Car owners and garages need a replacement for worn central-locking drives: a 12 V door lock actuator that sits inside the door and pushes or pulls the rod to the latch. The car sends a pulse of 0.2 to 0.5 s over two wires at 9 to 16 V, and polarity sets the direction. A stuck relay must not burn the actuator out. With the power off, the key must still move the rod easily, and the rod must stay where it was put. We sell 100,000 a year.

The bracket is given: two countersunk M4 screws (DIN 965), 60 mm apart along the stroke and 45.5 mm across it. The stroke line runs between them, 20 mm to the side of the front screw and 16 mm off the bracket. The rod's hook is 6 x 5 mm and takes a flat up to 4 mm thick, 48 mm ahead of the front screw when drawn in. The harness plug enters a mouth of 14.4 x 12.4 mm, latches outside it, and needs two 6.3 x 0.8 mm blades (ISO 8092), 8 mm apart.

The maker moulds small car parts and assembles them by hand. It has no unscrewing moulds.

| Item | Target or limit |
|---|---|
| Stroke | 20 mm; the latch spares 5 mm past each end |
| Push and pull at 12 V | 30 N or more |
| Stroke against 30 N | 0.2 s at most |
| Current when blocked, 12 V | 3.5 A at most |
| Effort by hand, unpowered | 5 N at most |
| Size, drawn in | 180 x 70 x 35 mm at most |
| Mass | 150 g at most |
| Surroundings | -40 to +80 °C, IP54 with the plug on |
| Life | 50,000 cycles |
| Plug | pushed on with 75 N, pulled with 100 N |
| Factory cost | 3 euros at most |

---

**30 N over 20 mm, in 150 g**

The simplest drive would be a solenoid, so I size one first. A 20 mm pole that pulls 30 N across a 20 mm gap needs about 0.49 T, or 7,800 ampere-turns. At 3.5 A that is 2,200 turns. Wound to the 3.4 ohm that 12 V allows, it takes more than 2 kg of copper. A coned pole won't close that distance.

A small brushed motor does it. I take a bought size 280 with a 2 mm shaft: 11,000 rpm, 30 mN m and 3 A at stall, with a PTC protector inside for the stuck relay. Two terminals, two leads and the motor are the whole circuit, which suits the cost aim.

**A screw that a hand can turn backwards**

A rack is one way to make the stroke. With an 8-tooth pinion of module 0.7 on the rack and 90% at each mesh, it needs about 5.4:1 to pull 47 N at stall, which I want so that more than 30 N is left at 9 V. That is a 43-tooth gear about 31 mm across, standing in the height. Two 2 mm walls and running room take it past 35 mm, and a second stage costs another gear and shaft.

A lead screw stays slim. One spur pair of 8 and 27 teeth gives 3.375:1, so 30 mN m becomes 101 mN m. With a lead of 7.2 mm that is 2π x 101 / 7.2 = 88 N without friction. At a friction of 0.1 throughout, I estimate 51 N of push and 47 N of pull, still to be tested.

The lead also decides the hand effort. A single-start thread of 1.8 mm pitch has a lead angle of 7 degrees, hardly above the thread's friction angle of 6.6, so collar friction would lock it. Four starts at the same pitch give 26 degrees on the 4.7 mm mean diameter, and the plunger can spin the screw.

The gear and screw are one moulding in glass-filled PA6, which saves a part and a press joint. The pinion is acetal. Its teeth are shifted by +0.5 and the gear's by -0.5, because a plain 8-tooth pinion would be undercut.

**Leaving the motor behind**

The key must not drag the rotor along. At 16 V unloaded, the rotor holds about 0.4 J while the plunger runs at 0.52 m/s, so at the blade it feels like 2 x 0.4 / 0.52² = 3 kg. Moving that 20 mm in 0.1 s takes 12 N, and the limit is 5 N.

So the pinion turns freely on the motor shaft, and a centrifugal clutch joins it. A hub pressed on the shaft carries two headed steel pins, each held in by a light coil spring. Near 2,300 rpm a 0.24 g pin at 4.4 mm pulls with 0.06 N, which is what its spring gives there. The pins then move further out and strike two lugs in the pinion's cup. At rest they clear the lugs by 0.3 mm; thrown out, they overlap them by 1.2 mm. When the pulse ends, the springs draw them back.

**Where the motor lies**

Beside the plunger, the motor would shorten the housing. But the plunger's side rib and half the can put the shafts about 21.6 mm apart, and at this ratio the gear grows to 33 mm. With walls, that is too high. I place the motor behind the gears instead, parallel to the screw and 12.25 mm to the side. The length comes to 163.5 mm, which the limit allows. The can, 24.2 mm high, sets the inside height of 25 mm.

An acetal plate holds both front bearings, so one moulding fixes the gears' centre distance. It also takes the screw's pull, while a rear bush and a steel washer take its push. The screw's journals have 0.2 mm of play, because PA6 swells in damp air and the bushes are clamped.

**The plunger and its ends**

The plunger is one acetal moulding: a 14 x 3.5 mm blade, a 9.6 x 9 mm stem, a nut and two wings. A closed nut needs an unscrewing mould, which the maker lacks. I split the thread into three short half nuts that face alternate sides, so each forms through an open window in a two-plate mould.

The rotor has to be stopped softly. A rubber buffer is stretched over each wing, with 8.6 mm of rubber ahead of and behind it. I estimate 3 mm of squeeze and 220 N at worst, at 16 V with no load. The plunger has 4 mm of drawn room past either stop, and its inner web stays 4.25 mm from the screw's tip when drawn in. The buffers are die-cut from low-temperature NBR sheet.

A steep thread doesn't hold itself. The bellows, moulded bunched, draws the plunger in. A stainless leaf drops in behind a wing and holds it out. A second leaf, half as wide, lies opposite and holds it in by the other wing.

**Keeping the splash out**

A wiper on the stem would drag: 37 mm of lip at 0.1 N/mm is nearly 4 N of the 5 N allowed. A chloroprene bellows with a 0.8 mm wall pulls with only about 2.3 N at full stroke. The air it moves leaves through a bought membrane over an 8 mm hole.

The housing is two ABS shells with walls of 2 to 2.4 mm, and 1.5 mm on top at the rear, ultrasonically welded; that needs no screws or gasket. A lip locates the seam. The lid is moulded with a weld bead and with crush ridges in its seats, and the weld melts these down against the motor and bearings. The connector is a separate PBT insert, moulded round two tinned brass blades. Its O-ring sits in an unsplit bore in the deep shell's rear wall, formed by a slide, so no seam crosses the seal. A fork on the lid drops into a groove and locks the insert.

**Putting it together**

The deep shell lies upside down. The two detent leaves are squeezed into their pockets, and the connector with its O-ring is pushed in from behind. On the bench, the hub is pressed on the motor shaft, and the sprung pins and pinion follow. The bearing plate goes over the screw, the screw into the plunger, and the buffers onto the wings. Motor, washer and rear bush join them. These works are laid into the half seats from above, and the leads are soldered. The lid with its membrane is welded on, and the bellows is stretched over the blade last.

**Check against the brief**

- Stroke: met, 20 mm between first touches of the buffers. The overrun is about 1 mm at stall and 3 mm at worst by estimate, inside the latch's 5 mm; to be tested.
- Force: 51 N out and 47 N in at 12 V by estimate; to be tested. At 9 V and 80 °C together only about 25 N are left.
- Time: 30 N of 47 N leaves about 4,000 rpm, so 9.4 turns take 0.14 s. With run-up I expect 0.15 to 0.17 s; to be tested. Missed at 80 °C: of the 34 N left there, 30 N leaves 1,300 rpm, or 0.4 s. Missed at 9 V too: 30 N of 35 N leaves 1,200 rpm, or 0.5 s, and the pulse may last only 0.2 s.
- Blocked current: met at room temperature, 3 A of 3.5 A by the motor's rating. At -40 °C the colder copper takes it to about 3 / 0.76 = 3.9 A: missed, and to be tested. More torque for the hot or low-voltage stroke would raise this, so I ask the buyer whether both limits hold at the extremes.
- By hand: 3 to 4 N expected; to be tested. At full stroke the bellows takes 2.3 N of this, which leaves at most 1.7 N for the rest. Drawn in, that and the second leaf's 2 N make 3.7 N; a leaf of full width would make it 5.7 N. This and the stroke time depend on the grease. At a friction of 0.15 a loaded stroke takes 0.2 to 0.3 s, and above about 0.18 the screw locks. Before release, the grease's friction and the pull of the bellows, which stiffens toward -40 °C, have to be measured; if either is too high, grease or rubber must change.
- Staying put: the leaf was aimed at 5 N, and I count on about 4 N against 2.3 N from the bellows; to be tested. Drawn in, only friction and the bellows would keep the plunger there, and the bellows pulls with just 0.5 N at half stroke. So the second leaf holds this end: half the width gives half the force, about 2 N; to be tested.
- Size: met, about 163.5 x 60 x 31.3 mm of 180 x 70 x 35.
- Mass: met, 125 g of 150, of which the motor is 43 g.
- Temperature, IP54, stuck relay and life: to be tested. The hub's rim is the tightest place for life, at an estimated 53 MPa at 16 V. Acetal bears only about 35 over 100,000 strokes, so the hub is PA66 with 50% glass. Damp, this breaks at about 170 MPa, and at about 120 when it is 80 °C hot. I count on half of that over 100,000 strokes: 85 and 60 MPa. The hot margin is thin, at 13%. The 53 MPa was worked out for a hub of acetal; the glass-filled one is stiffer and softens the pins' blow less, so the stress may rise past that margin: it has to be worked out anew for this hub, and tested. A thicker rim would take the springs' room, because the cup runs 0.4 mm from the screw's shank and can't grow.
- Plug: 75 N puts about 3 MPa under the flange, and 100 N about 3 MPa on the fork; to be tested.
- Bracket, hook and plug sizes: met, with screws 60 x 45.5 mm apart and the stroke line 20 mm beside the front one and 16 mm up; a 7 x 6.5 mm window in the 3.5 mm blade, 48.2 mm ahead; and a 14.4 x 12.4 mm mouth with 6.3 x 0.8 mm blades, 8 mm apart.
- Cost: not costed, so the 3 euros aren't shown; I need quotes first. The one-piece screw and gear, the welded shells, the die-cut buffers and the lack of a board serve it.

Some other weak spots stay open. The gears' contact ratio falls to about 1.12 under load. The mounting screws clamp bare ABS, so they may take only 0.8 N m; the grip left after creep at 80 °C has to be worked out, and metal bushes added if it is too little. The buffers' 1.8 mm webs are thin for die-cutting 5 mm sheet, and need a trial cut. Some mould shut-offs have only 1 degree, and both shells keep sharp inside corners: more draft and radii are still to be drawn.

Not yet in the model that follows:
- More draft on the mould shut-offs, and radii in the shells' inside corners.
- Any change of motor: release waits for the buyer's answer on heat, cold and low voltage.

design.py (build123d, millimetres) builds the pieces and their assembly, and ends with product, the parts list, where each made piece names the folder of its shop programs. Its other words: bodies: what moves as one, the first standing still; joins: how the copies of a body hold; joints: a tree, each at 0 in the pose drawn; after: joints that move first; holds_by: the pair that keeps a setting, or hand, or load; flexible: thin and springy; stops: copies that meet at the end of a range; couples: gears, screws, belts and cables; followers: pushed along until they touch; springs: their two ends; cables: drawn only; order: each copy with the way it comes from, and how far; show: about six seconds of the product at work; stands: false if it is held, hung or bolted down; mounted: what a wall, door or bench holds; set: formed after fitting; pushed: stays until it is moved on; bends: pressed aside as the other moves; part_of: the larger machine; yearly: how many are made in a year; spec: the ratings, loads, sizes and flows of such a product; lead: screwed in along its way. Part 1 of 2:

FILE: design.py
"""Central-locking door actuator, 12 V: motor, centrifugal clutch, spur gears and a steep lead screw."""
from math import acos, copysign, cos, degrees, pi, radians, sin, tan

from build123d import *


# Housing: the plunger's axis runs along y at x = 0, and the front wall stands at y = 0
WALL, DRAFT, FINE_DRAFT, GAP, PLAY = 2, 1, 0.5, 0.1, 0.2
RUN_PLAY, SLIDE_PLAY, END_PLAY = 0.1, 0.15, 0.25  # across the motor's shaft, beside what slides, and between what turns
JOURNAL_PLAY = 0.2  # across the screw's moulded journals, which swell in damp air and run in clamped bushes
BOTTOM, TOP, REAR_TOP = 1.5, 30.5, 30
AXIS_Z = (BOTTOM + TOP) / 2
LEFT, RIGHT, FRONT_LEFT, REAR_LEFT, REAR_RIGHT = -33.5, 26, -25.5, -29.5, 22
SLANT_Y, LEFT_TAPER_Y, RIGHT_TAPER_Y, STEP_Y, LENGTH = 21.5, 68.5, 74, 82.5, 105.5
MIDDLE = (LEFT + RIGHT) / 2
CORNER_R, EDGE_R, REAR_R, BOTTOM_R, REAR_INSET = 3.5, 2.5, 5.5, 1, 0.2
SEAM_Z, REAR_SEAM_Z = 6.5, 4.5
LIP_H, LIP_INSET, TONGUE_ANGLE, WELD_BEAD = 1.5, 1.2, 4, 0.4  # step joint with GAP all round; its bead runs on along the neck
CRUSH = 0.2  # ridges in the lid's seats, which the weld crushes against motor and bearings
BAND_Y, BAND_T = 17.5, 0.15  # low band round the front, up to the axis
BOSSES = [(20, 6), (-25.5, 66)]
BOSS_D, BOSS_H, FOOT_D, HOLE_D, SINK_D = 12.6, 0.8, 12, 4.5, 7.5  # for countersunk screws M4 to DIN 965, tightened to 0.8 Nm; holes to ISO 273
TUBE_D, TIE_T = 9.6, 3  # closed tubes round the mounting holes; a web joins the far one to the wall
L_POCKET = [(-19.2, 31.2), (-6.7, 31.2), (-6.7, 36.2), (-16.6, 36.2), (-16.6, 39.4), (-19.2, 39.4)]
T_POCKET = [(3.2, 14.3), (10.3, 14.3), (10.3, 11.3), (13.2, 11.3), (13.2, 20), (10.3, 20), (10.3, 15.8), (3.2, 15.8)]
POCKET_BEVEL = 0.4
POCKET_DEPTH = 6  # both pockets are blind
NOTCHES, NOTCH_DEPTH = [(-27, 17.5, 3), (-30.5, 35, 2)], 4  # x of the inner end, y, width
MARK_Y, MARK_D, MARK_DEPTH = 52.5, 21.5, 0.3
SPOT_YS, SPOT_W, SPOT_DEPTH = [30, 62.5], 1.8, 0.15  # oval spots in the near wall of each shell
DEEP_SPOT, SHALLOW_SPOT = (11.5, 3.2), (3.8, 2.2)  # z, height
DIMPLE_Y, DIMPLE_PITCH, DIMPLE_D, DIMPLE_DEPTH = 94.5, 21, 3.2, 0.6
NECK_R, NECK_L, BEAD_H, BEAD_L, NECK_LEAN = 10.5, 8, 1, 3, 0.4  # carries the bellows
RIB_T, BEARING_T, BUTTRESS_X, CRADLE_Y, INNER_R, FRONT_STOP_Y = 1.3, 2, 1.7, 85, 0.8, 2.5
VENT_AT, VENT_D, MEMBRANE_D, MEMBRANE_T = (11.5, 73), 8, 14, 0.3  # the bellows breathes between the ribs and through a membrane

# Plunger
STROKE = 20
BLADE_W, BLADE_T, BLADE_TIP, BLADE_ROOT, TIP_R, BLADE_EDGE_R = 14, 3.5, -49.5, -18.3, 5.5, 0.7
WINDOWS, WINDOW_R = [(-42.2, 7, 6.5), (-24.2, 6.2, 5.2)], 1.2  # y, width, length
LUG_Y, LUG_W, LUG_L, LUG_H, LUG_R = -31.5, 5, 5.5, 2, 0.6
COLLAR_W, COLLAR_H, COLLAR_T = 10, 7, 1.2
GROOVE_Y, GROOVE_W, GROOVE_H, GROOVE_L = -16.5, 8, 3.8, 1.6  # takes the bellows
STEM_W, STEM_H, STEM_R, STEM_WALL, OVERRUN = 9.6, 9, 0.8, 1.8, 4  # OVERRUN is free past each stop
HALF_NUTS, NUT_T = [(-7.5, 4, -1), (-1.5, 7, 1), (4.5, 4, -1)], 3  # y from the wings, length, side: each lies open to a straight pull
WING_T, WING_H, WING_R, WING_EDGE_R = 3.8, 8, 1, 0.5  # their tips run on the side ribs, and guide the stem's rear end
# The buffers take the rotor's 0.4 J (16 V, no load) in 3 mm, 35% of their rubber, with 220 N; at 12 V in 2.4 mm, with 150 N
BUFFER_L, BUFFER_H, BUFFER_T, BUFFER_R, BUFFER_GRIP, BULGE = 21, 11, 5, 1.5, 0.3, 1.3
# Detent: a hairpin leaf, whose nose bears with 4 N and holds the plunger out with 5 N; going out, its long ramp takes 1 N
LEAF_T, LEAF_W, LEAF_L, LEAF_TIP, LEAF_SPAN, LEAF_R, LEAF_FREE, LEAF_LIFT = 0.4, 6, 18, 5.5, 4.4, 1.6, 6.5, 0.9
NARROW_LEAF_W = 3  # the second leaf holds the plunger in, with half the force

# Bellows: radii, and distances from the front wall; at 40 Shore A it pulls with 0.5 N at half stroke and 2 N at full
CUFF_R, CUFF_START, CUFF_END, SLEEVE_R, SLEEVE_END, SHOULDER_R = 14.7, 0.4, 4.4, 14, 10, 12.6
SEAM_RIB, SEAM_ANGLE = 0.2, 30
FOLD_RS, FOLD_STEP = [7.3, 12, 7.3, 11.5, 8], 1.4  # root, crest, root ...
RIM_R, RIM_Y = 10.8, 20  # the last crest, a cup round the blade's root
FOLD_T, FOLD_BEND = 0.8, 0.65  # the thinnest wall that fills
MOUTH_R, MOUTH_T = 5.8, 2  # the groove squeezes the mouth by 20%
CUFF_GRIP, MOUTH_GRIP = 0.7, 0.4  # by so much they are smaller than their seats: 14% of the cuff's wall

# Drive: teeth, thread, journals, thrust faces and guides run in a PAO grease that is free of silicone and safe on ABS
# At friction 0.1 in all of them, 30 mNm at stall pushes with 51 N and pulls with 47 N; 35 N are left at 9 V, and 34 N at 80 C
MODULE, PINION_Z, GEAR_Z, SHIFT, BACKLASH, PRESSURE_ANGLE = 0.7, 8, 27, 0.5, 0.12, 20  # contact ratio 1.27, and 1.12 once the load takes up the play
MOTOR_X, MOTOR_Y = -MODULE * (PINION_Z + GEAR_Z) / 2, 65.5
CAN_D, CAN_FLATS, CAN_L, CAP_L, MOTOR_BOSS_D, MOTOR_BOSS_H = 24.2, 18.3, 24.8, 6, 8, 2  # size 280
SHAFT_D, SHAFT_L, TAG_R, TAG_W, TAG_T, TAG_L = 2, 21.5, 8, 2.4, 0.4, 3.5
THREAD_D, ROOT_D, LEAD, STARTS, FLANK, NUT_PLAY, THREAD_END = 5.6, 3.8, 7.2, 4, 30, 0.2, 2  # lead angle 26 degrees
GEAR_Y, GEAR_W, GEAR_WEB, GEAR_RIM_D, THRUST_D = 55.2, 8, 2, 12.5, 7.4
SHANK_D, REAR_JOURNAL_D, WASHER_D, WASHER_BORE, WASHER_T = 4.2, 2.8, 6, 3.06, 0.5
PLATE_H, PLATE_T, FRONT_BUSH_D, SHAFT_BUSH_D = 10.5, 1, 8, 4.6  # bearing plate
REAR_BUSH_W, REAR_BUSH_H, BUSH_FLANGE_H = 4.8, 6, 9  # oblong, so that it can't turn
HUB_R, HUB_W, HUB_T, HUB_CORE_R, HUB_RIM, HUB_COLLAR, HUB_PRESS = 7, 9.6, 5.4, 1.9, 1.1, 0.6, 0.02  # glass-filled, it stretches little
CORING_D, CORING_PITCH = 1.8, 5.7  # the hub's flanks back its rims as the pins strike the lugs, and are cored beside the bore
PIN_D, PIN_HEAD_D, PIN_HEAD_T, PIN_EDGE = 2.5, 4.1, 0.6, 0.15
# The pocket guides each spring onto a ledge of 0.7; the pins reach the lugs at 2300 rpm and are right out at 3400
SPRING_D, SPRING_WIRE, SPRING_COILS, SPRING_FREE = 4, 0.2, 3.5, 3.8
CUP_R, CUP_WALL, CUP_FLOOR, CUP_DEPTH, DOG_R, DOG_ANGLE = 9.8, 1.1, 1.2, 4.3, 7.4, 22  # the pins clear the lugs by 0.3, and overlap them by 1.2

# Connector: two flat blades 6.3 x 0.8 to ISO 8092, 8 apart; the plug seals in the plain mouth and latches behind the ramp
SOCKET_X, SOCKET_Z, SOCKET_END, SOCKET_W, SOCKET_H, SOCKET_R = 0, 16.5, 114, 17, 15, 3
SOCKET_L, SOCKET_WALL, SOCKET_FLOOR, KEY_W, SEAL_L = 15, 1.3, 4, 1.2, 3.5
FLANGE_RIM, FLANGE_T, RAMP_W, RAMP_H, RAMP_L, LATCH_ROOM = 2, 1.3, 5, 1.3, 3, 2
CORD_D, GLAND_H, GLAND_W, PAD_T = 1.5, 1.15, 2.2, 3.5  # the O-ring is squeezed by 23%, in an unsplit bore
LEAD_IN_L, LEAD_IN_ANGLE, LEAD_IN_R = 1, 20, 0.2  # for the O-ring, on the socket and in the bore's mouth, to ISO 3601-2
FORK_T, FORK_GRIP, FORK_TOP = 1.5, 1.4, 21  # a fork on the lid locks the socket in
TAB_W, TAB_T, TAB_L, TAB_PITCH, TAB_HOLE_D, TAB_HOLE_BACK, TAB_LEAD = 6.3, 0.8, 8.5, 8, 1.65, 4, 1
TAIL_W, TAIL_L, WIRE_D = 3, 2, 1.2  # a limp lead runs from each tail to a motor tag

# Places that follow from the sizes
SINK_Z = TOP + BOSS_H - (SINK_D - HOLE_D) / 2
REAR_STOP_Y, WING_Y = FRONT_STOP_Y + STROKE + BUFFER_L, FRONT_STOP_Y + STROKE + BUFFER_L / 2
STEM_START, STEM_END = GROOVE_Y + GROOVE_L / 2, REAR_STOP_Y - OVERRUN
STEM_WEB_Y = THREAD_END - END_PLAY - OVERRUN - STEM_WALL  # the web stays clear of the screw's tip
SIDE_RIB_X = STEM_W / 2 + BUFFER_T + BULGE + RIB_T / 2
WING_X = SIDE_RIB_X - RIB_T / 2 - SLIDE_PLAY
NOSE_X, NOSE_Y = WING_X - LEAF_LIFT, WING_Y + WING_T / 2 - STROKE + LEAF_LIFT
MID_Y = WING_Y - STROKE / 2  # the two leaves lie opposite each other about this point of the axis
LEAF_X = SIDE_RIB_X + (RIB_T + LEAF_T) / 2
PLATE_Y = REAR_STOP_Y + BEARING_T + GAP / 2
THRUST_Y = PLATE_Y + PLATE_T + SLIDE_PLAY
MOTOR_RIB_Y = MOTOR_Y - GAP - BEARING_T
BUSH_Y = MOTOR_RIB_Y - GAP / 2
WASHER_Y = BUSH_Y - PLATE_T
CAP_Y = MOTOR_Y + CAN_L + CAP_L
SEATS = [(0, REAR_STOP_Y, FRONT_BUSH_D, FRONT_BUSH_D), (MOTOR_X, REAR_STOP_Y, SHAFT_BUSH_D, SHAFT_BUSH_D),
         (0, MOTOR_RIB_Y, REAR_BUSH_W, REAR_BUSH_H), (MOTOR_X, MOTOR_RIB_Y, MOTOR_BOSS_D, MOTOR_BOSS_D)]  # x, y, width, height
SOCKET_Y, FORK_Y = SOCKET_END - SOCKET_L, LENGTH - PAD_T - FORK_T / 2
FLANGE_Z = SOCKET_Y - LENGTH  # along the socket, from its inner end
LATCH_Z = FLANGE_Z - FLANGE_T - LATCH_ROOM
SPIGOT_L = FORK_Y - SOCKET_Y + FORK_T / 2 + SLIDE_PLAY  # the socket's inner end, with the fork's groove
LEAD_IN_Z = -SPIGOT_L - LEAD_IN_L
HUB_Y = MOTOR_Y - MOTOR_BOSS_H - 2 * END_PLAY - HUB_COLLAR
POCKET_W = PIN_HEAD_D + SLIDE_PLAY
PIN_Y = HUB_Y - HUB_T + POCKET_W / 2
CUP_Y = HUB_Y - HUB_T - END_PLAY
SPRING_L = HUB_R - HUB_RIM - HUB_CORE_R - PIN_HEAD_T
PIN_TRAVEL = CUP_R - CUP_WALL - HUB_R - GAP
TAB_HOLES = [(0, SOCKET_FLOOR + TAB_L - TAB_HOLE_BACK), (0, 0.7 * SOCKET_FLOOR)]
UP = (Align.CENTER, Align.CENTER, Align.MIN)
DOWN = (Align.CENTER, Align.CENTER, Align.MAX)


def across(x, y, z=AXIS_Z):
    """Plane on a shaft's axis, with its z toward the blade."""
    return Plane((x, y, z), x_dir=(1, 0, 0), z_dir=(0, -1, 0))


def drafted(outline, start, end, angle=DRAFT):
    """An outline extruded from one height to another, narrowing on its way."""
    with BuildPart() as body:
        with BuildSketch(Plane.XY.offset(start)):
            add(outline)
        extrude(amount=end - start, dir=(0, 0, 1))
        draft(body.faces().sort_by(Axis.Z)[1:-1], Plane((0, 0, start), z_dir=(0, 0, end - start)), angle)
    return body.part


def turned(*points):
    """A profile of (radius, z), revolved."""
    with BuildPart() as body:
        with BuildSketch(Plane.XZ):
            Polygon(*points, align=None)
        revolve()
    return body.part


def polygon(points, grow=0):
    with BuildSketch() as outline:
        Polygon(*points, align=None)
        if grow:
            offset(amount=grow, kind=Kind.INTERSECTION)
    return outline.sketch


def rectangle(width, length, at):
    with BuildSketch() as outline, Locations(at):
        Rectangle(width, length)
    return outline.sketch


def disc(d, at=(0, 0)):
    with BuildSketch() as outline, Locations(at):
        Circle(d / 2)
    return outline.sketch


def waisted(width, height, angle=DRAFT, radius=0):
    """A rectangle with draft both ways from its middle."""
    w, h = width / 2, height / 2
    edge = w - h * tan(radians(angle))
    with BuildSketch() as outline:
        Polygon((w, 0), (edge, h), (-edge, h), (-w, 0), (-edge, -h), (edge, -h), align=None)
        if radius:
            fillet([v for v in outline.vertices() if v.Y], radius)
    return outline.sketch


def can_outline(grow=0):
    with BuildSketch() as outline:
        Circle(CAN_D / 2 + grow)
        Rectangle(CAN_FLATS + 2 * grow, 2 * CAN_D, mode=Mode.INTERSECT)
    return outline.sketch


def socket_outline(grow=0):
    with BuildSketch() as outline:
        RectangleRounded(SOCKET_W + 2 * grow, SOCKET_H + 2 * grow, SOCKET_R + grow)
    return outline.sketch


def plan(grow=0, rear=True):
    """The housing's outline at the seam; the near boss fills its corner."""
    x, y = BOSSES[0]
    tail = [(REAR_RIGHT, LENGTH), (REAR_LEFT, LENGTH)] * rear
    with BuildSketch() as outline:
        add(polygon([(FRONT_LEFT, 0), (x, 0), (RIGHT, y), (RIGHT, RIGHT_TAPER_Y), (REAR_RIGHT, STEP_Y), *tail,
                     (REAR_LEFT, STEP_Y), (LEFT, LEFT_TAPER_Y), (LEFT, SLANT_Y)], grow))
        fillet([v for v in outline.vertices() if v.Y < STEP_Y - 2 * WALL and (v.X < 0 or v.Y > SLANT_Y)], CORNER_R + grow)
    return outline.sketch


def rear_block(inset, top):
    """The housing's rear part, with its round shoulders."""
    width, end = REAR_RIGHT - REAR_LEFT - 2 * (inset + REAR_INSET), LENGTH - inset
    with BuildPart() as block:
        add(drafted(rectangle(width, end - LEFT_TAPER_Y, (MIDDLE, (LEFT_TAPER_Y + end) / 2)), REAR_SEAM_Z, top))
        fillet(block.edges().group_by(Axis.Z)[-1].filter_by(Axis.Y), REAR_R - inset)
    return block.part


def below_seam(lift=0):
    """All that lies under the seam, which drops toward the rear."""
    with BuildPart() as under:
        with BuildSketch(Plane.YZ):
            Polygon((-LENGTH, -TOP), (2 * LENGTH, -TOP), (2 * LENGTH, REAR_SEAM_Z), (STEP_Y - WALL, REAR_SEAM_Z),
                    (RIGHT_TAPER_Y + WALL, SEAM_Z), (-LENGTH, SEAM_Z), align=None)
        extrude(amount=LENGTH, both=True)
    return Pos(0, 0, lift) * under.part


def tongue(grow=0):
    """Where the shallow shell's wall rises to the axis, under the neck."""
    foot = SIDE_RIB_X + RIB_T / 2 + PLAY + grow + AXIS_Z * tan(radians(TONGUE_ANGLE))
    with BuildPart() as wall:
        with BuildSketch(across(0, 0)):
            Trapezoid(2 * foot, AXIS_Z, 90 - TONGUE_ANGLE, align=(Align.CENTER, Align.MAX))
        extrude(amount=1.5 * WALL, both=True)
    return wall.part


def lower_side(play=0, grow=0):
    """The shallow shell's side of the joint: under the seam, with the lip and the tongue; with play, the room for it."""
    with BuildPart() as side:
        for outline in plan(play - LIP_INSET), disc(BOSS_D + 2 * (play - LIP_INSET), BOSSES[0]):
            add(drafted(outline, 0, AXIS_Z, FINE_DRAFT))
        add(below_seam(LIP_H), mode=Mode.INTERSECT)
        add([below_seam(), tongue(grow)])
    return side.part


def neck(keep):
    """One half of the beaded spout that carries the bellows."""
    root, bead = NECK_L - BEAD_L, NECK_R + BEAD_H
    whole = turned((0, -WALL / 2), (NECK_R, -WALL / 2), (NECK_R, root), (bead, root + NECK_LEAN), (bead, root + BEAD_L / 2),
                   (NECK_R - NECK_LEAN, NECK_L - NECK_LEAN), (0, NECK_L))
    return (across(0, 0) * whole).split(Plane.XY.offset(AXIS_Z), keep)


def openings():
    """The neck's hollow and the plunger's guide."""
    bore, start, end = NECK_R - WALL, WALL - FRONT_STOP_Y, NECK_L - WALL
    with BuildPart() as cuts:
        add(across(0, 0) * turned((0, start), (bore, start + NECK_LEAN), (bore, end - NECK_LEAN), (0, end)))
        with BuildSketch(across(0, 2 * WALL)):
            add(waisted(STEM_W + 2 * SLIDE_PLAY, STEM_H + 2 * SLIDE_PLAY))
        extrude(amount=NECK_L + 3 * WALL)
    return cuts.part


def at_socket(shape):
    return across(SOCKET_X, SOCKET_Y, SOCKET_Z) * shape


def socket_bore():
    """Through the rear wall: room for the flange, the lead-in, the O-ring's gland, and the socket's tapered seat."""
    slope = tan(radians(LEAD_IN_ANGLE))
    steps = [(FLANGE_RIM, -FLANGE_T, FINE_DRAFT), (GLAND_H + slope * LEAD_IN_L, GLAND_W, LEAD_IN_ANGLE),
             (GLAND_H, GLAND_W, FINE_DRAFT), (GAP + slope * (LEAD_IN_Z - FLANGE_Z), PAD_T + GAP, LEAD_IN_ANGLE)]
    with BuildPart() as bore:
        add([drafted(socket_outline(grow), FLANGE_Z, FLANGE_Z + depth, angle) for grow, depth, angle in steps])
        lead_in = bore.faces().filter_by_position(Axis.Z, FLANGE_Z + GAP, FLANGE_Z + LEAD_IN_L)
        fillet(lead_in.edges().filter_by(Plane.XY), LEAD_IN_R)
    return at_socket(bore.part)


def throat(grow=0):
    """The socket's section where the fork grips it; it widens upward."""
    with BuildSketch() as outline:
        with Locations((0, FORK_GRIP - grow - SOCKET_H / 2)):
            Trapezoid(SOCKET_W - 2 * (FORK_GRIP - grow), SOCKET_H, 90 + FINE_DRAFT, align=(Align.CENTER, Align.MIN))
        fillet(outline.vertices().group_by(Axis.Y)[0], SOCKET_R - FORK_GRIP + grow)
    return outline.sketch


def screw_tubes(grow=0):
    """Outlines of the tubes round the mounting holes; the far one has a flat toward the motor."""
    motor = rectangle(CAN_FLATS + 2 * (GAP - grow), CAN_L, (MOTOR_X, BOSSES[1][1]))
    return [disc(TUBE_D + 2 * grow, at) - motor for at in BOSSES]


def spots(z, height, wall):
    """The oval spots in the near wall, which stands at x = wall there."""
    with BuildPart() as cuts:
        with BuildSketch(Plane.YZ.offset(wall - SPOT_DEPTH)), Locations([(y, z) for y in SPOT_YS]):
            Ellipse(SPOT_W / 2, height / 2)
        extrude(amount=WALL)
    return cuts.part


def opposite(lines):
    """Lines of the first leaf's pocket, turned half round for the second leaf."""
    return [(-x0, 2 * MID_Y - y0, -x1, 2 * MID_Y - y1) for x0, y0, x1, y1 in lines]

def frame(floor):
    """Ribs that rise from a shell's floor to just short of the axis, with their halves of the seats."""
    half, side, left, rail = RIB_T / 2, SIDE_RIB_X, MOTOR_X - MOTOR_BOSS_D / 2 - RIB_T - 1, STEM_W / 2 - RIB_T
    stop, bearing, motor, cap = FRONT_STOP_Y - half, REAR_STOP_Y + half, MOTOR_RIB_Y + half, CAP_Y + GAP + half
    tip, bow, back = NOSE_Y - LEAF_TIP - GAP - half, NOSE_Y + LEAF_L + LEAF_T / 2 + GAP + half, LEAF_X + LEAF_SPAN + LEAF_T / 2 + half
    lines = [(-side, stop, side, stop), (-side, stop, -side, bearing), (side, stop, side, motor),
             *[(left, y, side, y + BEARING_T - RIB_T) for y in (bearing, motor)],  # these two hold the bearings
             (BUTTRESS_X, motor, BUTTRESS_X, (motor + CRADLE_Y) / 2), (-BUTTRESS_X, motor, -BUTTRESS_X, CRADLE_Y),  # behind the rear bush
             (2 * MOTOR_X, CRADLE_Y, -BUTTRESS_X, CRADLE_Y), (2 * MOTOR_X, CRADLE_Y, 2 * MOTOR_X, cap), (2 * MOTOR_X, cap, left, cap)]  # round the motor
    rails = [(x, stop, x, bearing) for x in (-rail, 0, rail)]  # the plunger slides on them
    ledge = [(side, (tip + bow) / 2 + WALL, back, (tip + bow) / 2 + WALL)]  # the detent's leaf lies between the two
    deep = floor > AXIS_Z
    if deep:  # pockets for the leaves
        pocket = [(side, tip, back, tip), (side, bow, back, bow), (back, tip, back, bow)]
        lines += pocket + opposite(pocket)
    root = RIB_T + 2 * abs(floor - AXIS_Z) * tan(radians(FINE_DRAFT))
    with BuildPart() as ribs:
        for group, short in (lines, GAP), (rails, STEM_H / 2 + SLIDE_PLAY), (ledge, GAP + LEAF_W * deep), (opposite(ledge), GAP + NARROW_LEAF_W * deep):
            for x0, y0, x1, y1 in group:
                outline = rectangle(abs(x1 - x0) + root, abs(y1 - y0) + root, ((x0 + x1) / 2, (y0 + y1) / 2))
                add(drafted(outline, floor, AXIS_Z + copysign(short, floor - AXIS_Z), FINE_DRAFT))
        if deep:  # their noses and ramps reach through the side ribs
            start, end = NOSE_Y - LEAF_TIP + WALL, NOSE_Y + LEAF_L
            middle = (start + end) / 2
            for x, y, width in (side, middle, LEAF_W), (-side, 2 * MID_Y - middle, NARROW_LEAF_W):
                add(drafted(rectangle(WALL, end - start, (x, y)), AXIS_Z, AXIS_Z + width + GAP, FINE_DRAFT), mode=Mode.SUBTRACT)
        for x, y, width, height in SEATS:
            with BuildSketch(across(x, y + BEARING_T / 2)):
                SlotOverall(height, width, rotation=90)
            extrude(amount=BEARING_T, both=True, mode=Mode.SUBTRACT)
        with BuildSketch(across(MOTOR_X, CRADLE_Y)):
            add(waisted(CAN_FLATS + SLIDE_PLAY, CAN_D + 1, FINE_DRAFT))
            Circle(CAN_D / 2, mode=Mode.INTERSECT)
        extrude(amount=RIB_T, both=True, mode=Mode.SUBTRACT)
    return ribs.part

def make_deep_shell():
    """The box that the works are laid in, upside down: pockets, notches, marks and bosses outside, the upper seats inside."""
    notches = [[(x - 2 * NOTCH_DEPTH, y - w / 2), (x, y - w / 2), (x, y + w / 2), (x - 2 * NOTCH_DEPTH, y + w / 2)] for x, y, w in NOTCHES]
    sunk = [(points, POCKET_DEPTH) for points in (L_POCKET, T_POCKET)] + [(points, NOTCH_DEPTH) for points in notches]
    front = rectangle(LENGTH, 2 * BAND_Y, (0, 0))
    far_x, far_y = BOSSES[1]
    with BuildPart() as room:
        add(drafted(plan(-WALL, rear=False), REAR_SEAM_Z, TOP - WALL))
        fillet([e for e in room.edges().group_by(Axis.Z)[-1] if e.center().Y < STEP_Y - 1.5 * WALL], INNER_R)
        add(rear_block(WALL, TOP - WALL))
        add(frame(TOP - WALL), mode=Mode.SUBTRACT)
        for outline in *screw_tubes(), rectangle(2 * (far_x - LEFT), TIE_T, (LEFT, far_y)):
            add(drafted(outline, TOP, 0, FINE_DRAFT), mode=Mode.SUBTRACT)
        pad = rectangle(SOCKET_W + 3 * WALL, 2 * PAD_T, (SOCKET_X, LENGTH))  # the rear wall is thicker round the socket
        add(drafted(pad, TOP, SEAM_Z, FINE_DRAFT), mode=Mode.SUBTRACT)
        for points, depth in sunk:  # walls round the pockets and notches
            add(drafted(polygon(points, RIB_T), TOP, TOP - depth - WALL, FINE_DRAFT), mode=Mode.SUBTRACT)
    with BuildPart() as shell:
        add(drafted(plan(rear=False), REAR_SEAM_Z, TOP))
        fillet([e for e in shell.edges().group_by(Axis.Z)[-1] if e.center().Y < STEP_Y - WALL], EDGE_R)
        add(rear_block(0, REAR_TOP))
        add([drafted(disc(BOSS_D, at), SEAM_Z, TOP + BOSS_H) for at in BOSSES])
        add(drafted(plan(BAND_T), SEAM_Z, AXIS_Z) & drafted(front, SEAM_Z, AXIS_Z))
        add(drafted(disc(BOSS_D + 2 * BAND_T, BOSSES[0]), SEAM_Z, AXIS_Z))
        add([room.part, lower_side(GAP)], mode=Mode.SUBTRACT)
        add([neck(Keep.TOP), at_socket(drafted(socket_outline(FLANGE_RIM + PLAY), FLANGE_Z + 1, FLANGE_Z))])  # neck, and a flat for the socket's flange
        add([openings(), socket_bore(), spots(*DEEP_SPOT, RIGHT - GAP)], mode=Mode.SUBTRACT)
        for points, depth in sunk:
            add(drafted(polygon(points), TOP, TOP - depth), mode=Mode.SUBTRACT)
        for points in L_POCKET, T_POCKET:
            add(drafted(polygon(points, POCKET_BEVEL), TOP, TOP - 1.5 * POCKET_BEVEL, 45), mode=Mode.SUBTRACT)
        with Locations((MIDDLE, MARK_Y, TOP)):
            Cone(MARK_D / 2 - MARK_DEPTH, MARK_D / 2, MARK_DEPTH, align=DOWN, mode=Mode.SUBTRACT)
        with Locations((MIDDLE, DIMPLE_Y, REAR_TOP)), GridLocations(DIMPLE_PITCH, 0, 2, 1):
            Cone(DIMPLE_D / 4, DIMPLE_D / 2, DIMPLE_DEPTH, align=DOWN, mode=Mode.SUBTRACT)
        for at in BOSSES:  # countersunk holes
            add([drafted(disc(HOLE_D, at), SINK_Z, z, angle) for z, angle in ((TOP + WALL, -45), (0, -FINE_DRAFT))], mode=Mode.SUBTRACT)
    return shell.part


def make_shallow_shell():
    """The lid, with the lower seats, the fork that locks the socket, and a foot under each boss."""
    with BuildPart() as room:
        add(drafted(plan(-WALL - GAP), AXIS_Z, BOTTOM + WALL))
        fillet(room.edges().group_by(Axis.Z)[0], INNER_R)
        add([drafted(outline, 0, AXIS_Z, FINE_DRAFT) for outline in screw_tubes(-GAP)], mode=Mode.SUBTRACT)
    with BuildPart() as fork:
        add(drafted(rectangle(SOCKET_W + 2 * WALL, FORK_T, (SOCKET_X, FORK_Y)), FORK_TOP, BOTTOM + WALL, -FINE_DRAFT))
        with BuildSketch(across(SOCKET_X, FORK_Y, SOCKET_Z)):
            add(throat(SLIDE_PLAY))
        extrude(amount=FORK_T, both=True, mode=Mode.SUBTRACT)
    with BuildPart() as shell:
        for outline in plan(2 * BAND_T), disc(BOSS_D + 4 * BAND_T, BOSSES[0]):
            body = drafted(outline, AXIS_Z, BOTTOM)
            add(body.fillet(BOTTOM_R, body.edges().group_by(Axis.Z)[0]))
        add([drafted(disc(FOOT_D, at), BOTTOM + BOTTOM_R, 0) for at in BOSSES])
        add(room.part, mode=Mode.SUBTRACT)
        add(lower_side(), mode=Mode.INTERSECT)
        add([frame(BOTTOM + WALL), neck(Keep.BOTTOM), fork.part])
        add([openings(), spots(*SHALLOW_SPOT, RIGHT + GAP)], mode=Mode.SUBTRACT)
        add([drafted(disc(HOLE_D + 2 * PLAY, at), AXIS_Z, 0, FINE_DRAFT) for at in BOSSES], mode=Mode.SUBTRACT)
        with Locations(VENT_AT):
            Hole(VENT_D / 2)
    return shell.part


def thread(start, end, play=0):
    """The right-hand trapezoidal thread along z; with play, it is the room in the nut."""
    root, mean, crest = ROOT_D / 2 + play, (ROOT_D + THREAD_D) / 4, THREAD_D / 2 + play

    def at(r, side, turn):
        half = LEAD / STARTS / 4 - GAP / 2 + 0.8 * play - (r - mean) * tan(radians(FLANK))
        return Vector(r, 0).rotate(Axis.Z, turn + 360 * (start + side * half) / LEAD)

    with BuildSketch() as section:
        with BuildLine():
            for turn in range(0, 360, 360 // STARTS):
                for side in -1, 1:
                    ThreePointArc(*[at(r, side, turn) for r in (root, mean, crest)])
                RadiusArc(at(crest, -1, turn), at(crest, 1, turn), -crest)
                RadiusArc(at(root, 1, turn), at(root, -1, turn + 360 / STARTS), -root)
        make_face()
    return Pos(0, 0, start) * Solid.extrude_linear_with_rotation(section.face(), (0, 0, 0), (0, 0, end - start), 360 * (end - start) / LEAD)


def teeth(count, shift, addendum=1):
    """Outline of an involute spur gear with fully rounded roots, and a tooth on x."""
    pitch = MODULE * count / 2
    base, root, tip = pitch * cos(radians(PRESSURE_ANGLE)), pitch + MODULE * (shift - 1.25), pitch + MODULE * (shift + addendum)
    thick = MODULE * (pi / 2 + 2 * shift * tan(radians(PRESSURE_ANGLE))) - BACKLASH / 2

    def roll(r):
        angle = acos(min(base / r, 1))
        return tan(angle) - angle

    def at(r, side, turn):
        return Vector(r, 0).rotate(Axis.Z, turn + side * degrees(thick / 2 / pitch + roll(pitch) - roll(r)))

    with BuildSketch() as outline:
        with BuildLine():
            for turn in [360 * k / count for k in range(count)]:
                for side in -1, 1:
                    Spline(*[at(base + (tip - base) * k / 5, side, turn) for k in range(6)])
                Line(at(tip, -1, turn), at(tip, 1, turn))
                ThreePointArc(at(base, 1, turn), Vector(root, 0).rotate(Axis.Z, turn + 180 / count), at(base, -1, turn + 360 / count))
        make_face()
    return outline.sketch


def nut_window(y, length, side):
    """What lies between the axis and one half nut, with the half nut itself."""
    return drafted(rectangle(STEM_W - STEM_WALL, length, (0, WING_Y + y)), 0, side * STEM_H / 2)


def make_plunger():
    """Blade, collar, and a slotted stem with three half nuts and two wings."""
    with BuildPart() as plunger:
        with BuildSketch() as blade:
            with Locations((0, BLADE_ROOT)):
                Rectangle(BLADE_W, BLADE_ROOT - BLADE_TIP, align=(Align.CENTER, Align.MAX))
            fillet(blade.vertices().group_by(Axis.Y)[0], TIP_R)
            fillet(blade.vertices().group_by(Axis.Y)[-1], WINDOW_R)
            for y, width, length in WINDOWS:
                with Locations((0, y)):
                    RectangleRounded(width, length, WINDOW_R, mode=Mode.SUBTRACT)
        extrude(amount=BLADE_T / 2, both=True)
        fillet(plunger.faces().filter_by(Plane.XY).edges(), BLADE_EDGE_R)
        with Locations((0, LUG_Y, BLADE_T / 2)):
            Box(LUG_W, LUG_L, LUG_H, align=UP)
        fillet(plunger.edges().filter_by_position(Axis.Z, BLADE_T / 2 + GAP, BLADE_T), LUG_R)
        add(drafted(rectangle(LUG_W / 2, LUG_L / 2, (0, LUG_Y)), -BLADE_T / 2, BLADE_T / 2), mode=Mode.SUBTRACT)  # core under the lug
        for width, height, y, length in (GROOVE_W, GROOVE_H, STEM_START, STEM_START - BLADE_ROOT + 1), (COLLAR_W, COLLAR_H, STEM_START - GROOVE_L, COLLAR_T):
            with BuildSketch(Plane.XZ.offset(-y)):  # the bellows' mouth sits between collar and stem
                SlotOverall(width, height)
            extrude(amount=length)
        with BuildSketch(Plane.XZ.offset(-STEM_START)):
            add(waisted(STEM_W, STEM_H, radius=STEM_R))
        extrude(amount=STEM_START - STEM_END)
        for start, end in (STEM_START + STEM_WALL, STEM_WEB_Y), (STEM_WEB_Y + STEM_WALL, REAR_STOP_Y):  # coring, and room for the screw
            slot = rectangle(STEM_W - 2 * STEM_WALL, end - start, (0, (start + end) / 2))
            add([drafted(slot, 0, side * STEM_H, -DRAFT) for side in (-1, 1)], mode=Mode.SUBTRACT)
        for y, length, side in HALF_NUTS:
            bar = nut_window(y, length, side).split(Plane((0, 0, side * (STEM_H / 2 - NUT_T)), z_dir=(0, 0, side)))
            middle = GEAR_Y - WING_Y - y
            add(bar - Plane.XZ.offset(-GEAR_Y) * thread(middle - length, middle + length, NUT_PLAY))
        for side in -1, 1:  # wings for the buffers
            with BuildSketch(Plane.YZ.offset(side * (STEM_W - STEM_WALL) / 2)), Locations((WING_Y, 0)):
                add(waisted(WING_T, WING_H, FINE_DRAFT, WING_R))
            extrude(amount=side * (WING_X - (STEM_W - STEM_WALL) / 2))
            fillet(plunger.faces().sort_by(Axis((0, 0, 0), (side, 0, 0)))[-1].edges(), WING_EDGE_R)
    return plunger.part


def make_buffer():
    """Stretched over a wing of the plunger."""
    with BuildPart() as buffer:
        with BuildSketch():
            RectangleRounded(BUFFER_H, BUFFER_L, BUFFER_R)
            RectangleRounded(WING_H - 2 * BUFFER_GRIP, WING_T - 2 * BUFFER_GRIP, WING_R - BUFFER_GRIP, mode=Mode.SUBTRACT)
        extrude(amount=BUFFER_T)
    return buffer.part


def leaf_line():
    """The middle of the detent's leaf, about its nose: fixed leg, bow, ramp, a flank of 45 degrees, and the tip that rests on the side rib."""
    x = LEAF_X - NOSE_X
    return [(x + LEAF_SPAN, -LEAF_TIP), (x + LEAF_SPAN, LEAF_L), (x, LEAF_L), (0, 0), (x, -x), (x, -LEAF_TIP)]


def make_detent_spring(width=LEAF_W):
    """Squeezed into its pocket; a wing of the plunger lifts the nose and drops in ahead of it at the end of the stroke."""
    with BuildPart() as leaf:
        with BuildSketch():
            with BuildLine():
                FilletPolyline(*leaf_line(), radius=LEAF_R + LEAF_T / 2)
            trace(line_width=LEAF_T)
        extrude(amount=width, dir=(0, 0, 1))
    return leaf.part


def make_narrow_detent_spring():
    """The same leaf from narrower strip; it holds the plunger in."""
    return make_detent_spring(NARROW_LEAF_W)


def fold_line():
    """The middle of the bellows' wall, from the sleeve's shoulder to the mouth."""
    turns = [(r, SLEEVE_END + (k + end) * FOLD_STEP) for k, r in enumerate(FOLD_RS) for end in (0, 1)]
    rim = [(RIM_R + FOLD_STEP / 2, RIM_Y - FOLD_STEP * cos(pi / 6)), (RIM_R, RIM_Y)]
    return [(SHOULDER_R, SLEEVE_END), *turns, *rim, (MOUTH_R - FOLD_T / 2, (MOUTH_T - FOLD_T) / 2 - GAP - GROOVE_Y)]


def make_bellows():
    seat, bead, mouth, end = NECK_R - CUFF_GRIP, NECK_L - BEAD_L, -GROOVE_Y, SLEEVE_END + FOLD_T / 2
    with BuildSketch(Plane.XZ) as wall:
        Polygon((seat, CUFF_START), (CUFF_R, CUFF_START), (CUFF_R, CUFF_END), (SLEEVE_R, CUFF_END + NECK_LEAN), (SLEEVE_R - NECK_LEAN, end),
                (SHOULDER_R - PLAY, end), (SHOULDER_R - PLAY, NECK_L), (NECK_R + BEAD_H, bead + BEAD_L / 2),
                (NECK_R + BEAD_H, bead + NECK_LEAN), (seat, bead), align=None)
        fillet(wall.vertices().group_by(Axis.Y)[-1].sort_by(Axis.X)[-1], FOLD_T)
        with BuildLine():
            FilletPolyline(*fold_line(), radius=FOLD_BEND)
            offset(amount=FOLD_T / 2)
        make_face()
        with Locations((0, mouth)):
            Rectangle(MOUTH_R, MOUTH_T, align=(Align.MIN, Align.CENTER))
    with BuildPart() as bellows:
        revolve(wall.sketch.faces())
        for turn in 0, 180:  # the fine seam along cuff, sleeve and folds
            extrude(Rot(0, 0, turn) * Pos(SEAM_RIB, 0) * wall.sketch, SEAM_RIB, both=True)
        with BuildSketch(Plane.XY.offset(mouth)):
            SlotOverall(GROOVE_W - 2 * MOUTH_GRIP, GROOVE_H - 2 * MOUTH_GRIP, rotation=-SEAM_ANGLE)
        extrude(amount=GROOVE_L, both=True, mode=Mode.SUBTRACT)
    return bellows.part


def make_lead_screw():
    """Gear, journals and thread in one piece; the thread passes through the front bearing."""
    thrust, shoulder, start = GEAR_Y - THRUST_Y, GEAR_Y - WASHER_Y + WASHER_T + SLIDE_PLAY, GEAR_Y - REAR_STOP_Y
    with BuildPart() as screw:
        with BuildSketch():
            add(teeth(GEAR_Z, -SHIFT))
        extrude(amount=GEAR_W)
        add(drafted(disc(GEAR_RIM_D), 0, GEAR_W - GEAR_WEB), mode=Mode.SUBTRACT)
        add(drafted(disc(SHANK_D), GEAR_W, shoulder, FINE_DRAFT))
        for d, z0, z1 in [(REAR_JOURNAL_D, GEAR_Y - MOTOR_Y, shoulder), (THRUST_D, GEAR_W, thrust), (THREAD_D, thrust, start)]:
            with BuildSketch(Plane.XY.offset(z0)):
                Circle(d / 2)
            extrude(amount=z1 - z0)
        add(thread(start, GEAR_Y - THREAD_END))
    return screw.part


def make_bearing_plate():
    """The bearings of screw and motor shaft in one piece, which holds the gears' centre distance and takes the screw's pull."""
    with BuildPart() as plate:
        with BuildSketch(), Locations((MOTOR_X / 2, 0)):
            SlotCenterToCenter(-MOTOR_X, PLATE_H)
        extrude(amount=-PLATE_T)
        for x, d, bore in (0, FRONT_BUSH_D, THREAD_D + JOURNAL_PLAY), (MOTOR_X, SHAFT_BUSH_D, SHAFT_D + RUN_PLAY):
            with Locations((x, 0)):
                Cylinder(d / 2, BEARING_T - GAP, align=UP)
                Hole(bore / 2)
    return plate.part


def make_rear_bush():
    """Carries the screw's rear journal, and takes its push from the washer."""
    with BuildPart() as bush:
        for height, width, length in (BUSH_FLANGE_H, WASHER_D, PLATE_T), (REAR_BUSH_H, REAR_BUSH_W, -BEARING_T):
            with BuildSketch():
                SlotOverall(height, width, rotation=90)
            extrude(amount=length)
        Hole((REAR_JOURNAL_D + JOURNAL_PLAY) / 2)
    return bush.part

def make_pinion():
    """Turns freely on the motor shaft; its cup covers the hub."""
    flare = CUP_R * tan(radians(DOG_ANGLE))
    with BuildPart() as pinion:
        add(drafted(disc(2 * CUP_R), CUP_FLOOR, -CUP_DEPTH, FINE_DRAFT))
        with BuildSketch(mode=Mode.PRIVATE) as room:
            Circle(CUP_R - CUP_WALL)
            with PolarLocations((PIN_D + GAP) / 2 / sin(radians(DOG_ANGLE)), 2, DOG_ANGLE):  # lugs: either face lies along the pin that strikes it
                Polygon((0, 0), (CUP_R, -flare), (CUP_R, flare), align=None, mode=Mode.SUBTRACT)
            Circle(DOG_R)
        add(drafted(room.sketch, 0, -CUP_DEPTH, -FINE_DRAFT), mode=Mode.SUBTRACT)
        with BuildSketch(Plane.XY.offset(CUP_FLOOR)):
            add(teeth(PINION_Z, SHIFT, 0.85))
        extrude(amount=GEAR_W)
        add(drafted(disc(2 * SHAFT_D + PLAY), CUP_FLOOR, CUP_Y - THRUST_Y))
        Hole((SHAFT_D + RUN_PLAY) / 2)
    return pinion.part


def make_hub():
    """Pressed on the knurl of the motor shaft; each pocket takes a drive pin with its spring."""
    with BuildPart() as hub:
        with BuildSketch(mode=Mode.PRIVATE) as outline:
            Circle(HUB_R)
            Rectangle(2 * HUB_R + 1, HUB_W, mode=Mode.INTERSECT)
        add([drafted(outline.sketch, HUB_T, 0, FINE_DRAFT), drafted(disc(2 * HUB_CORE_R + 1), 0, -HUB_COLLAR)])
        with Locations((0, 0, HUB_T)), GridLocations(HUB_R - HUB_RIM + HUB_CORE_R, 0, 2, 1):
            Box(HUB_R - HUB_RIM - HUB_CORE_R, POCKET_W, POCKET_W, align=DOWN, mode=Mode.SUBTRACT)
        for side in -1, 1:  # the rim guides each pin's shank
            with BuildSketch(Plane.YZ.offset(side * HUB_R)):
                SlotCenterPoint((0, HUB_T), (0, HUB_Y - PIN_Y), PIN_D + SLIDE_PLAY)
            extrude(amount=2 * HUB_RIM, both=True, mode=Mode.SUBTRACT)
        with Locations((0, 0, HUB_T)), GridLocations(0, CORING_PITCH, 1, 2):
            Hole(CORING_D / 2, POCKET_W)
        Hole((SHAFT_D - HUB_PRESS) / 2)
    return hub.part


def make_drive_pin():
    with BuildPart() as pin:
        Cylinder(PIN_HEAD_D / 2, PIN_HEAD_T, align=UP)
        Cylinder(PIN_D / 2, HUB_R - HUB_CORE_R, align=UP)
        chamfer(pin.edges().group_by(Axis.Z)[0] + pin.edges().group_by(Axis.Z)[-1], PIN_EDGE)
    return pin.part


def make_pin_spring():
    with BuildPart() as spring:
        Cylinder(SPRING_D / 2, SPRING_L, align=UP)
        Hole(SPRING_D / 2 - SPRING_WIRE)
    return spring.part

def terminal_corners():
    """The terminal's outline: the tail that its lead is soldered to, the shoulder in the socket's floor, and the blade."""
    tip, shoulder = SOCKET_FLOOR + TAB_L, SOCKET_FLOOR / 4
    half = [(TAIL_W / 2, -TAIL_L), (TAIL_W / 2, shoulder), (TAB_W / 2, shoulder), (TAB_W / 2, tip - TAB_LEAD), (TAB_W / 2 - TAB_LEAD, tip)]
    return half + [(-x, y) for x, y in half[::-1]]


def make_terminal():
    with BuildPart() as terminal:
        with BuildSketch():
            Polygon(*terminal_corners(), align=None)
            fillet(vertices(), TAB_T / 2)
            with Locations(TAB_HOLES):  # the plug's detent drops into one, and the socket's floor runs through the other
                Circle(TAB_HOLE_D / 2, mode=Mode.SUBTRACT)
        extrude(amount=TAB_T)
    return terminal.part


def terminals():
    """Both terminals, as they stand in the socket."""
    return [Pos((s * TAB_PITCH - TAB_T) / 2, 0) * Rot(-90, 90, 0) * make_terminal() for s in (1, -1)]


def make_connector():
    """Socket for the harness plug, moulded round the terminals; it is pushed into the rear wall up to its flange."""
    pair, under = terminals(), -SOCKET_H / 2
    with BuildPart() as socket:
        add([drafted(socket_outline(), FLANGE_Z, z, FINE_DRAFT) for z in (LEAD_IN_Z, -SOCKET_L)])
        for length, angle in (LEAD_IN_L, LEAD_IN_ANGLE), (SPIGOT_L, FINE_DRAFT):  # lead-in, and a spigot that the O-ring passes unstretched
            extrude(socket.faces().sort_by(Axis.Z)[-1], length, taper=angle)
        fillet([e for z in (LEAD_IN_Z, 0) for e in socket.edges().filter_by_position(Axis.Z, z - GAP, z + GAP)], LEAD_IN_R)
        with BuildSketch(Plane.XY.offset(FLANGE_Z)):
            add(socket_outline(FLANGE_RIM))
        extrude(amount=-FLANGE_T)
        with BuildSketch(Plane.YZ):  # ramp for the plug's latch
            Polygon((under - RAMP_H, LATCH_Z), (under - RAMP_H, LATCH_Z - RAMP_L / 5), (under + PLAY, LATCH_Z - RAMP_L), (under + PLAY, LATCH_Z), align=None)
        extrude(amount=RAMP_W / 2, both=True)
        with BuildSketch(Plane.XY.offset(SOCKET_Y - FORK_Y)):  # groove for the fork
            add(socket_outline(GAP))
            add(throat(), mode=Mode.SUBTRACT)
        extrude(amount=FORK_T / 2 + SLIDE_PLAY, both=True, mode=Mode.SUBTRACT)
        add(drafted(socket_outline(-SOCKET_WALL), -SOCKET_L, -SOCKET_FLOOR, FINE_DRAFT), mode=Mode.SUBTRACT)
        key = rectangle(KEY_W, 2 * SOCKET_WALL + 1, (SOCKET_W / 12, -under - 1.5 * SOCKET_WALL))  # the plug goes in one way round
        add(drafted(key, -SOCKET_FLOOR, SEAL_L - SOCKET_L, FINE_DRAFT))
        add([drafted(rectangle(TAB_PITCH / 2, SOCKET_H - 3 * WALL, (0, 0)), 0, WALL - SOCKET_FLOOR), *pair], mode=Mode.SUBTRACT)  # the floor is cored
        chamfer(socket.faces().sort_by(Axis.Z)[0].outer_wire().edges(), 0.4)
    return socket.part


def make_o_ring():
    """As it lies round the socket."""
    path = socket_outline(GLAND_H / 2).wire()
    with BuildPart() as ring:
        with BuildSketch(path ^ 0):
            Circle(CORD_D / 2)
        sweep(path=path)
    return ring.part


def make_membrane():
    with BuildPart() as membrane:
        Cylinder(MEMBRANE_D / 2, MEMBRANE_T, align=UP)
    return membrane.part


def make_motor():
    with BuildPart() as motor:
        for grow, z, length in (0, 0, CAN_L), (-0.5, -CAN_L, CAP_L):
            with BuildSketch(Plane.XY.offset(z)):
                add(can_outline(grow))
            extrude(amount=-length)
        fillet(motor.faces().sort_by(Axis.Z)[-1].edges(), 0.9)
        Cylinder(MOTOR_BOSS_D / 2, MOTOR_BOSS_H, align=UP)
        Cylinder(SHAFT_D / 2 + 0.02, 3 * MOTOR_BOSS_H, mode=Mode.SUBTRACT)
        with Locations((0, 0, -CAN_L - CAP_L)):
            Cylinder(MOTOR_BOSS_D / 2, TAG_L / 2, align=DOWN)
            with GridLocations(0, 2 * TAG_R, 1, 2):
                Box(TAG_W, TAG_T, TAG_L, align=DOWN)
    return motor.part


def make_motor_shaft():
    """Under the hub a straight knurl stands to 2.2 across and cuts 0.11 into the bore; it is drawn plain"""
    inside = 1.5 * MOTOR_BOSS_H - GAP
    with BuildPart() as shaft:
        with Locations((0, 0, -inside)):
            Cylinder(SHAFT_D / 2, SHAFT_L + inside, align=UP)
        chamfer(shaft.edges().group_by(Axis.Z)[-1], 0.2)
    return shaft.part


def make_washer():
    with BuildPart() as washer:
        Cylinder(WASHER_D / 2, WASHER_T, align=UP)
        Hole(WASHER_BORE / 2)
    return washer.part


if __name__ == "__main__":
    pin, spring, buffer, terminal = make_drive_pin(), make_pin_spring(), make_buffer(), make_terminal()
    assembly = Compound(children=[
        Location() * make_shallow_shell(),  # Shallow shell-1
        Location() * make_deep_shell(),  # Deep shell-1
        Pos(0, 0, AXIS_Z) * make_plunger(),  # Plunger-1
        *[Pos(s * STEM_W / 2, WING_Y, AXIS_Z) * Rot(0, s * 90, 0) * buffer for s in (1, -1)],  # Buffer
        Pos(NOSE_X, NOSE_Y, AXIS_Z) * make_detent_spring(),  # Detent spring-1
        Pos(-NOSE_X, 2 * MID_Y - NOSE_Y, AXIS_Z) * Rot(0, 0, 180) * make_narrow_detent_spring(),  # Narrow detent spring-1
        across(0, 0).location * Rot(0, 0, SEAM_ANGLE) * make_bellows(),  # Bellows-1
        across(0, GEAR_Y).location * make_lead_screw(),  # Lead screw-1
        across(0, PLATE_Y).location * make_bearing_plate(),  # Bearing plate-1
        across(0, BUSH_Y).location * make_rear_bush(),  # Rear bush-1
        across(0, WASHER_Y).location * make_washer(),  # Thrust washer-1
        across(MOTOR_X, MOTOR_Y).location * make_motor(),  # Motor-1
        across(MOTOR_X, MOTOR_Y).location * make_motor_shaft(),  # Motor shaft-1
        across(MOTOR_X, HUB_Y).location * make_hub(),  # Clutch hub-1
        *[Pos(MOTOR_X + s * HUB_CORE_R, PIN_Y, AXIS_Z) * Rot(0, s * 90, 0) * pin for s in (1, -1)],  # Drive pin
        *[Pos(MOTOR_X + s * (HUB_CORE_R + PIN_HEAD_T), PIN_Y, AXIS_Z) * Rot(0, s * 90, 0) * spring for s in (1, -1)],  # Pin spring
        across(MOTOR_X, CUP_Y).location * make_pinion(),  # Pinion-1
        across(SOCKET_X, SOCKET_Y, SOCKET_Z).location * make_connector(),  # Connector insert-1
        *[Pos(SOCKET_X + (s * TAB_PITCH - TAB_T) / 2, SOCKET_Y, SOCKET_Z) * Rot(0, 90, 0) * terminal for s in (1, -1)],  # Terminal
        across(SOCKET_X, LENGTH - GLAND_W + CORD_D / 2 + GAP, SOCKET_Z).location * make_o_ring(),  # O-ring-1
        Pos(*VENT_AT, BOTTOM + WALL) * make_membrane(),  # Vent membrane-1
    ])

MOTOR = "small brushed DC motor 280 with PTC protector and shaft 2 x 21.5, knurled to 2.2, 12 V, 11000 rpm, 30 mNm and 3 A at stall"
FORWARD, BACK, ABOVE, BELOW = [0, -1, 0], [0, 1, 0], [0, 0, 1], [0, 0, -1]
SCREW_TURN = 360 * STROKE / LEAD
MOTOR_TURN = SCREW_TURN * GEAR_Z / PINION_Z
WIRE_Y = SOCKET_Y - TAIL_L / 2
FREE_TURN = 180 - 2 * DOG_ANGLE  # on reversing, until the pins meet the other side of the lugs
PINS = {1: 1, 2: -1}
THROWN, DROPPED = {f"pin {n}": PIN_TRAVEL for n in PINS}, {f"pin {n}": 0 for n in PINS}
product = {
    "name": "Central-locking door actuator, 12 V",
    "yearly": 100000,
    "pieces": {
        "Shallow shell": {"folder": "shallow_shell", "material": "ABS", "finish": "#26272a plastic", "set": True},  # the weld melts down its bead and ridges
        "Deep shell": {"folder": "deep_shell", "material": "ABS", "finish": "#26272a plastic"},
        "Plunger": {"folder": "plunger", "material": "acetal (POM)", "finish": "#efeee8 plastic"},
        "Buffer": {"folder": "buffer", "material": "rubber NBR", "finish": "black rubber"},
        "Bellows": {"folder": "bellows", "material": "rubber CR", "finish": "black rubber"},
        "Detent spring": {"folder": "detent_spring", "material": "stainless spring steel 301", "finish": "stainless steel", "flexible": True},
        "Narrow detent spring": {"folder": "narrow_detent_spring", "material": "stainless spring steel 301", "finish": "stainless steel", "flexible": True},
        "Lead screw": {"folder": "lead_screw", "material": "PA6-GF30", "finish": "dark grey plastic"},
        "Bearing plate": {"folder": "bearing_plate", "material": "acetal (POM)", "finish": "white plastic"},
        "Rear bush": {"folder": "rear_bush", "material": "acetal (POM)", "finish": "white plastic"},
        "Thrust washer": {"bought": "shim ring 3 x 6 x 0.5, steel, DIN 988", "material": "steel", "finish": "steel", "grams": 0.08},
        "Motor": {"bought": MOTOR, "material": "steel", "finish": "zinc steel", "grams": 42},
        "Motor shaft": {"bought": MOTOR, "material": "steel", "finish": "steel", "grams": 0.6},
        "Clutch hub": {"folder": "hub", "material": "PA66-GF50", "finish": "dark grey plastic"},
        "Drive pin": {"folder": "drive_pin", "material": "cold-heading steel C10C", "finish": "zinc steel"},
        "Pin spring": {"folder": "pin_spring", "material": "stainless spring steel 301", "finish": "stainless steel"},
        "Pinion": {"folder": "pinion", "material": "acetal (POM)", "finish": "white plastic"},
        "Connector insert": {"folder": "connector", "material": "PBT-GF30", "finish": "#4f97a0 plastic"},
        "Terminal": {"folder": "terminal", "material": "brass C260", "finish": "tin"},
        "O-ring": {"bought": "O-ring 18 x 1.5, NBR 70", "material": "rubber NBR", "finish": "black rubber", "grams": 0.14},
        "Vent membrane": {"bought": "self-adhesive vent membrane 14 x 0.3, ePTFE on PET fleece", "material": "PET", "finish": "white plastic", "grams": 0.03},
    },
    "bodies": {
        "housing": ["Shallow shell-1", "Narrow detent spring-1"],
        "rotor": ["Motor shaft-1", "Clutch hub-1", "Pin spring-1", "Pin spring-2"],
        **{f"pin {n}": [f"Drive pin-{n}"] for n in PINS},
        "pinion": ["Pinion-1"],
        "screw": ["Lead screw-1"],
        "plunger": ["Plunger-1", "Buffer-1", "Buffer-2"],
    },
    "joins": [
        ["Deep shell-1", "Shallow shell-1", "weld"],  # ultrasonic
        ["Clutch hub-1", "Motor shaft-1", "press"],  # on the knurl
        *[["Bellows-1", shell, "snap"] for shell in ("Shallow shell-1", "Deep shell-1")],  # stretched over the neck's bead
        ["Vent membrane-1", "Shallow shell-1", "glue"],  # by its own adhesive ring
        *[[f"Buffer-{n}", "Plunger-1", "press"] for n in (1, 2)],  # stretched on
        *[[f"Terminal-{n}", "Connector insert-1", "overmould"] for n in (1, 2)],
    ],
    "joints": [
        # The range is one stroke with the clutch in; with the pins dropped the motor turns all round
        {"name": "motor", "type": "hinge", "on": "housing", "moves": "rotor", "at": [MOTOR_X, MOTOR_Y, AXIS_Z], "axis": FORWARD,
         "range": [-FREE_TURN, MOTOR_TURN], "after": THROWN},
        *[{"name": f"pin {n}", "type": "slide", "on": "rotor", "moves": f"pin {n}", "at": [MOTOR_X + s * HUB_R, PIN_Y, AXIS_Z],
           "axis": [s, 0, 0], "range": [0, PIN_TRAVEL]} for n, s in PINS.items()],
        {"name": "pinion", "type": "hinge", "on": "housing", "moves": "pinion", "at": [MOTOR_X, GEAR_Y, AXIS_Z], "axis": FORWARD},
        {"name": "screw", "type": "hinge", "on": "housing", "moves": "screw", "at": [0, GEAR_Y, AXIS_Z], "axis": FORWARD},
        # The screw doesn't lock itself, so that the key can move the plunger; the narrow detent keeps it in, and the wide one keeps it out
        {"name": "plunger", "type": "slide", "on": "housing", "moves": "plunger", "at": [0, 0, AXIS_Z], "axis": FORWARD, "range": [0, STROKE],
         "holds_by": ["Detent spring-1", "Plunger-1"]},
    ],
    "bends": [["Detent spring-1", "Plunger-1"], ["Narrow detent spring-1", "Plunger-1"]],
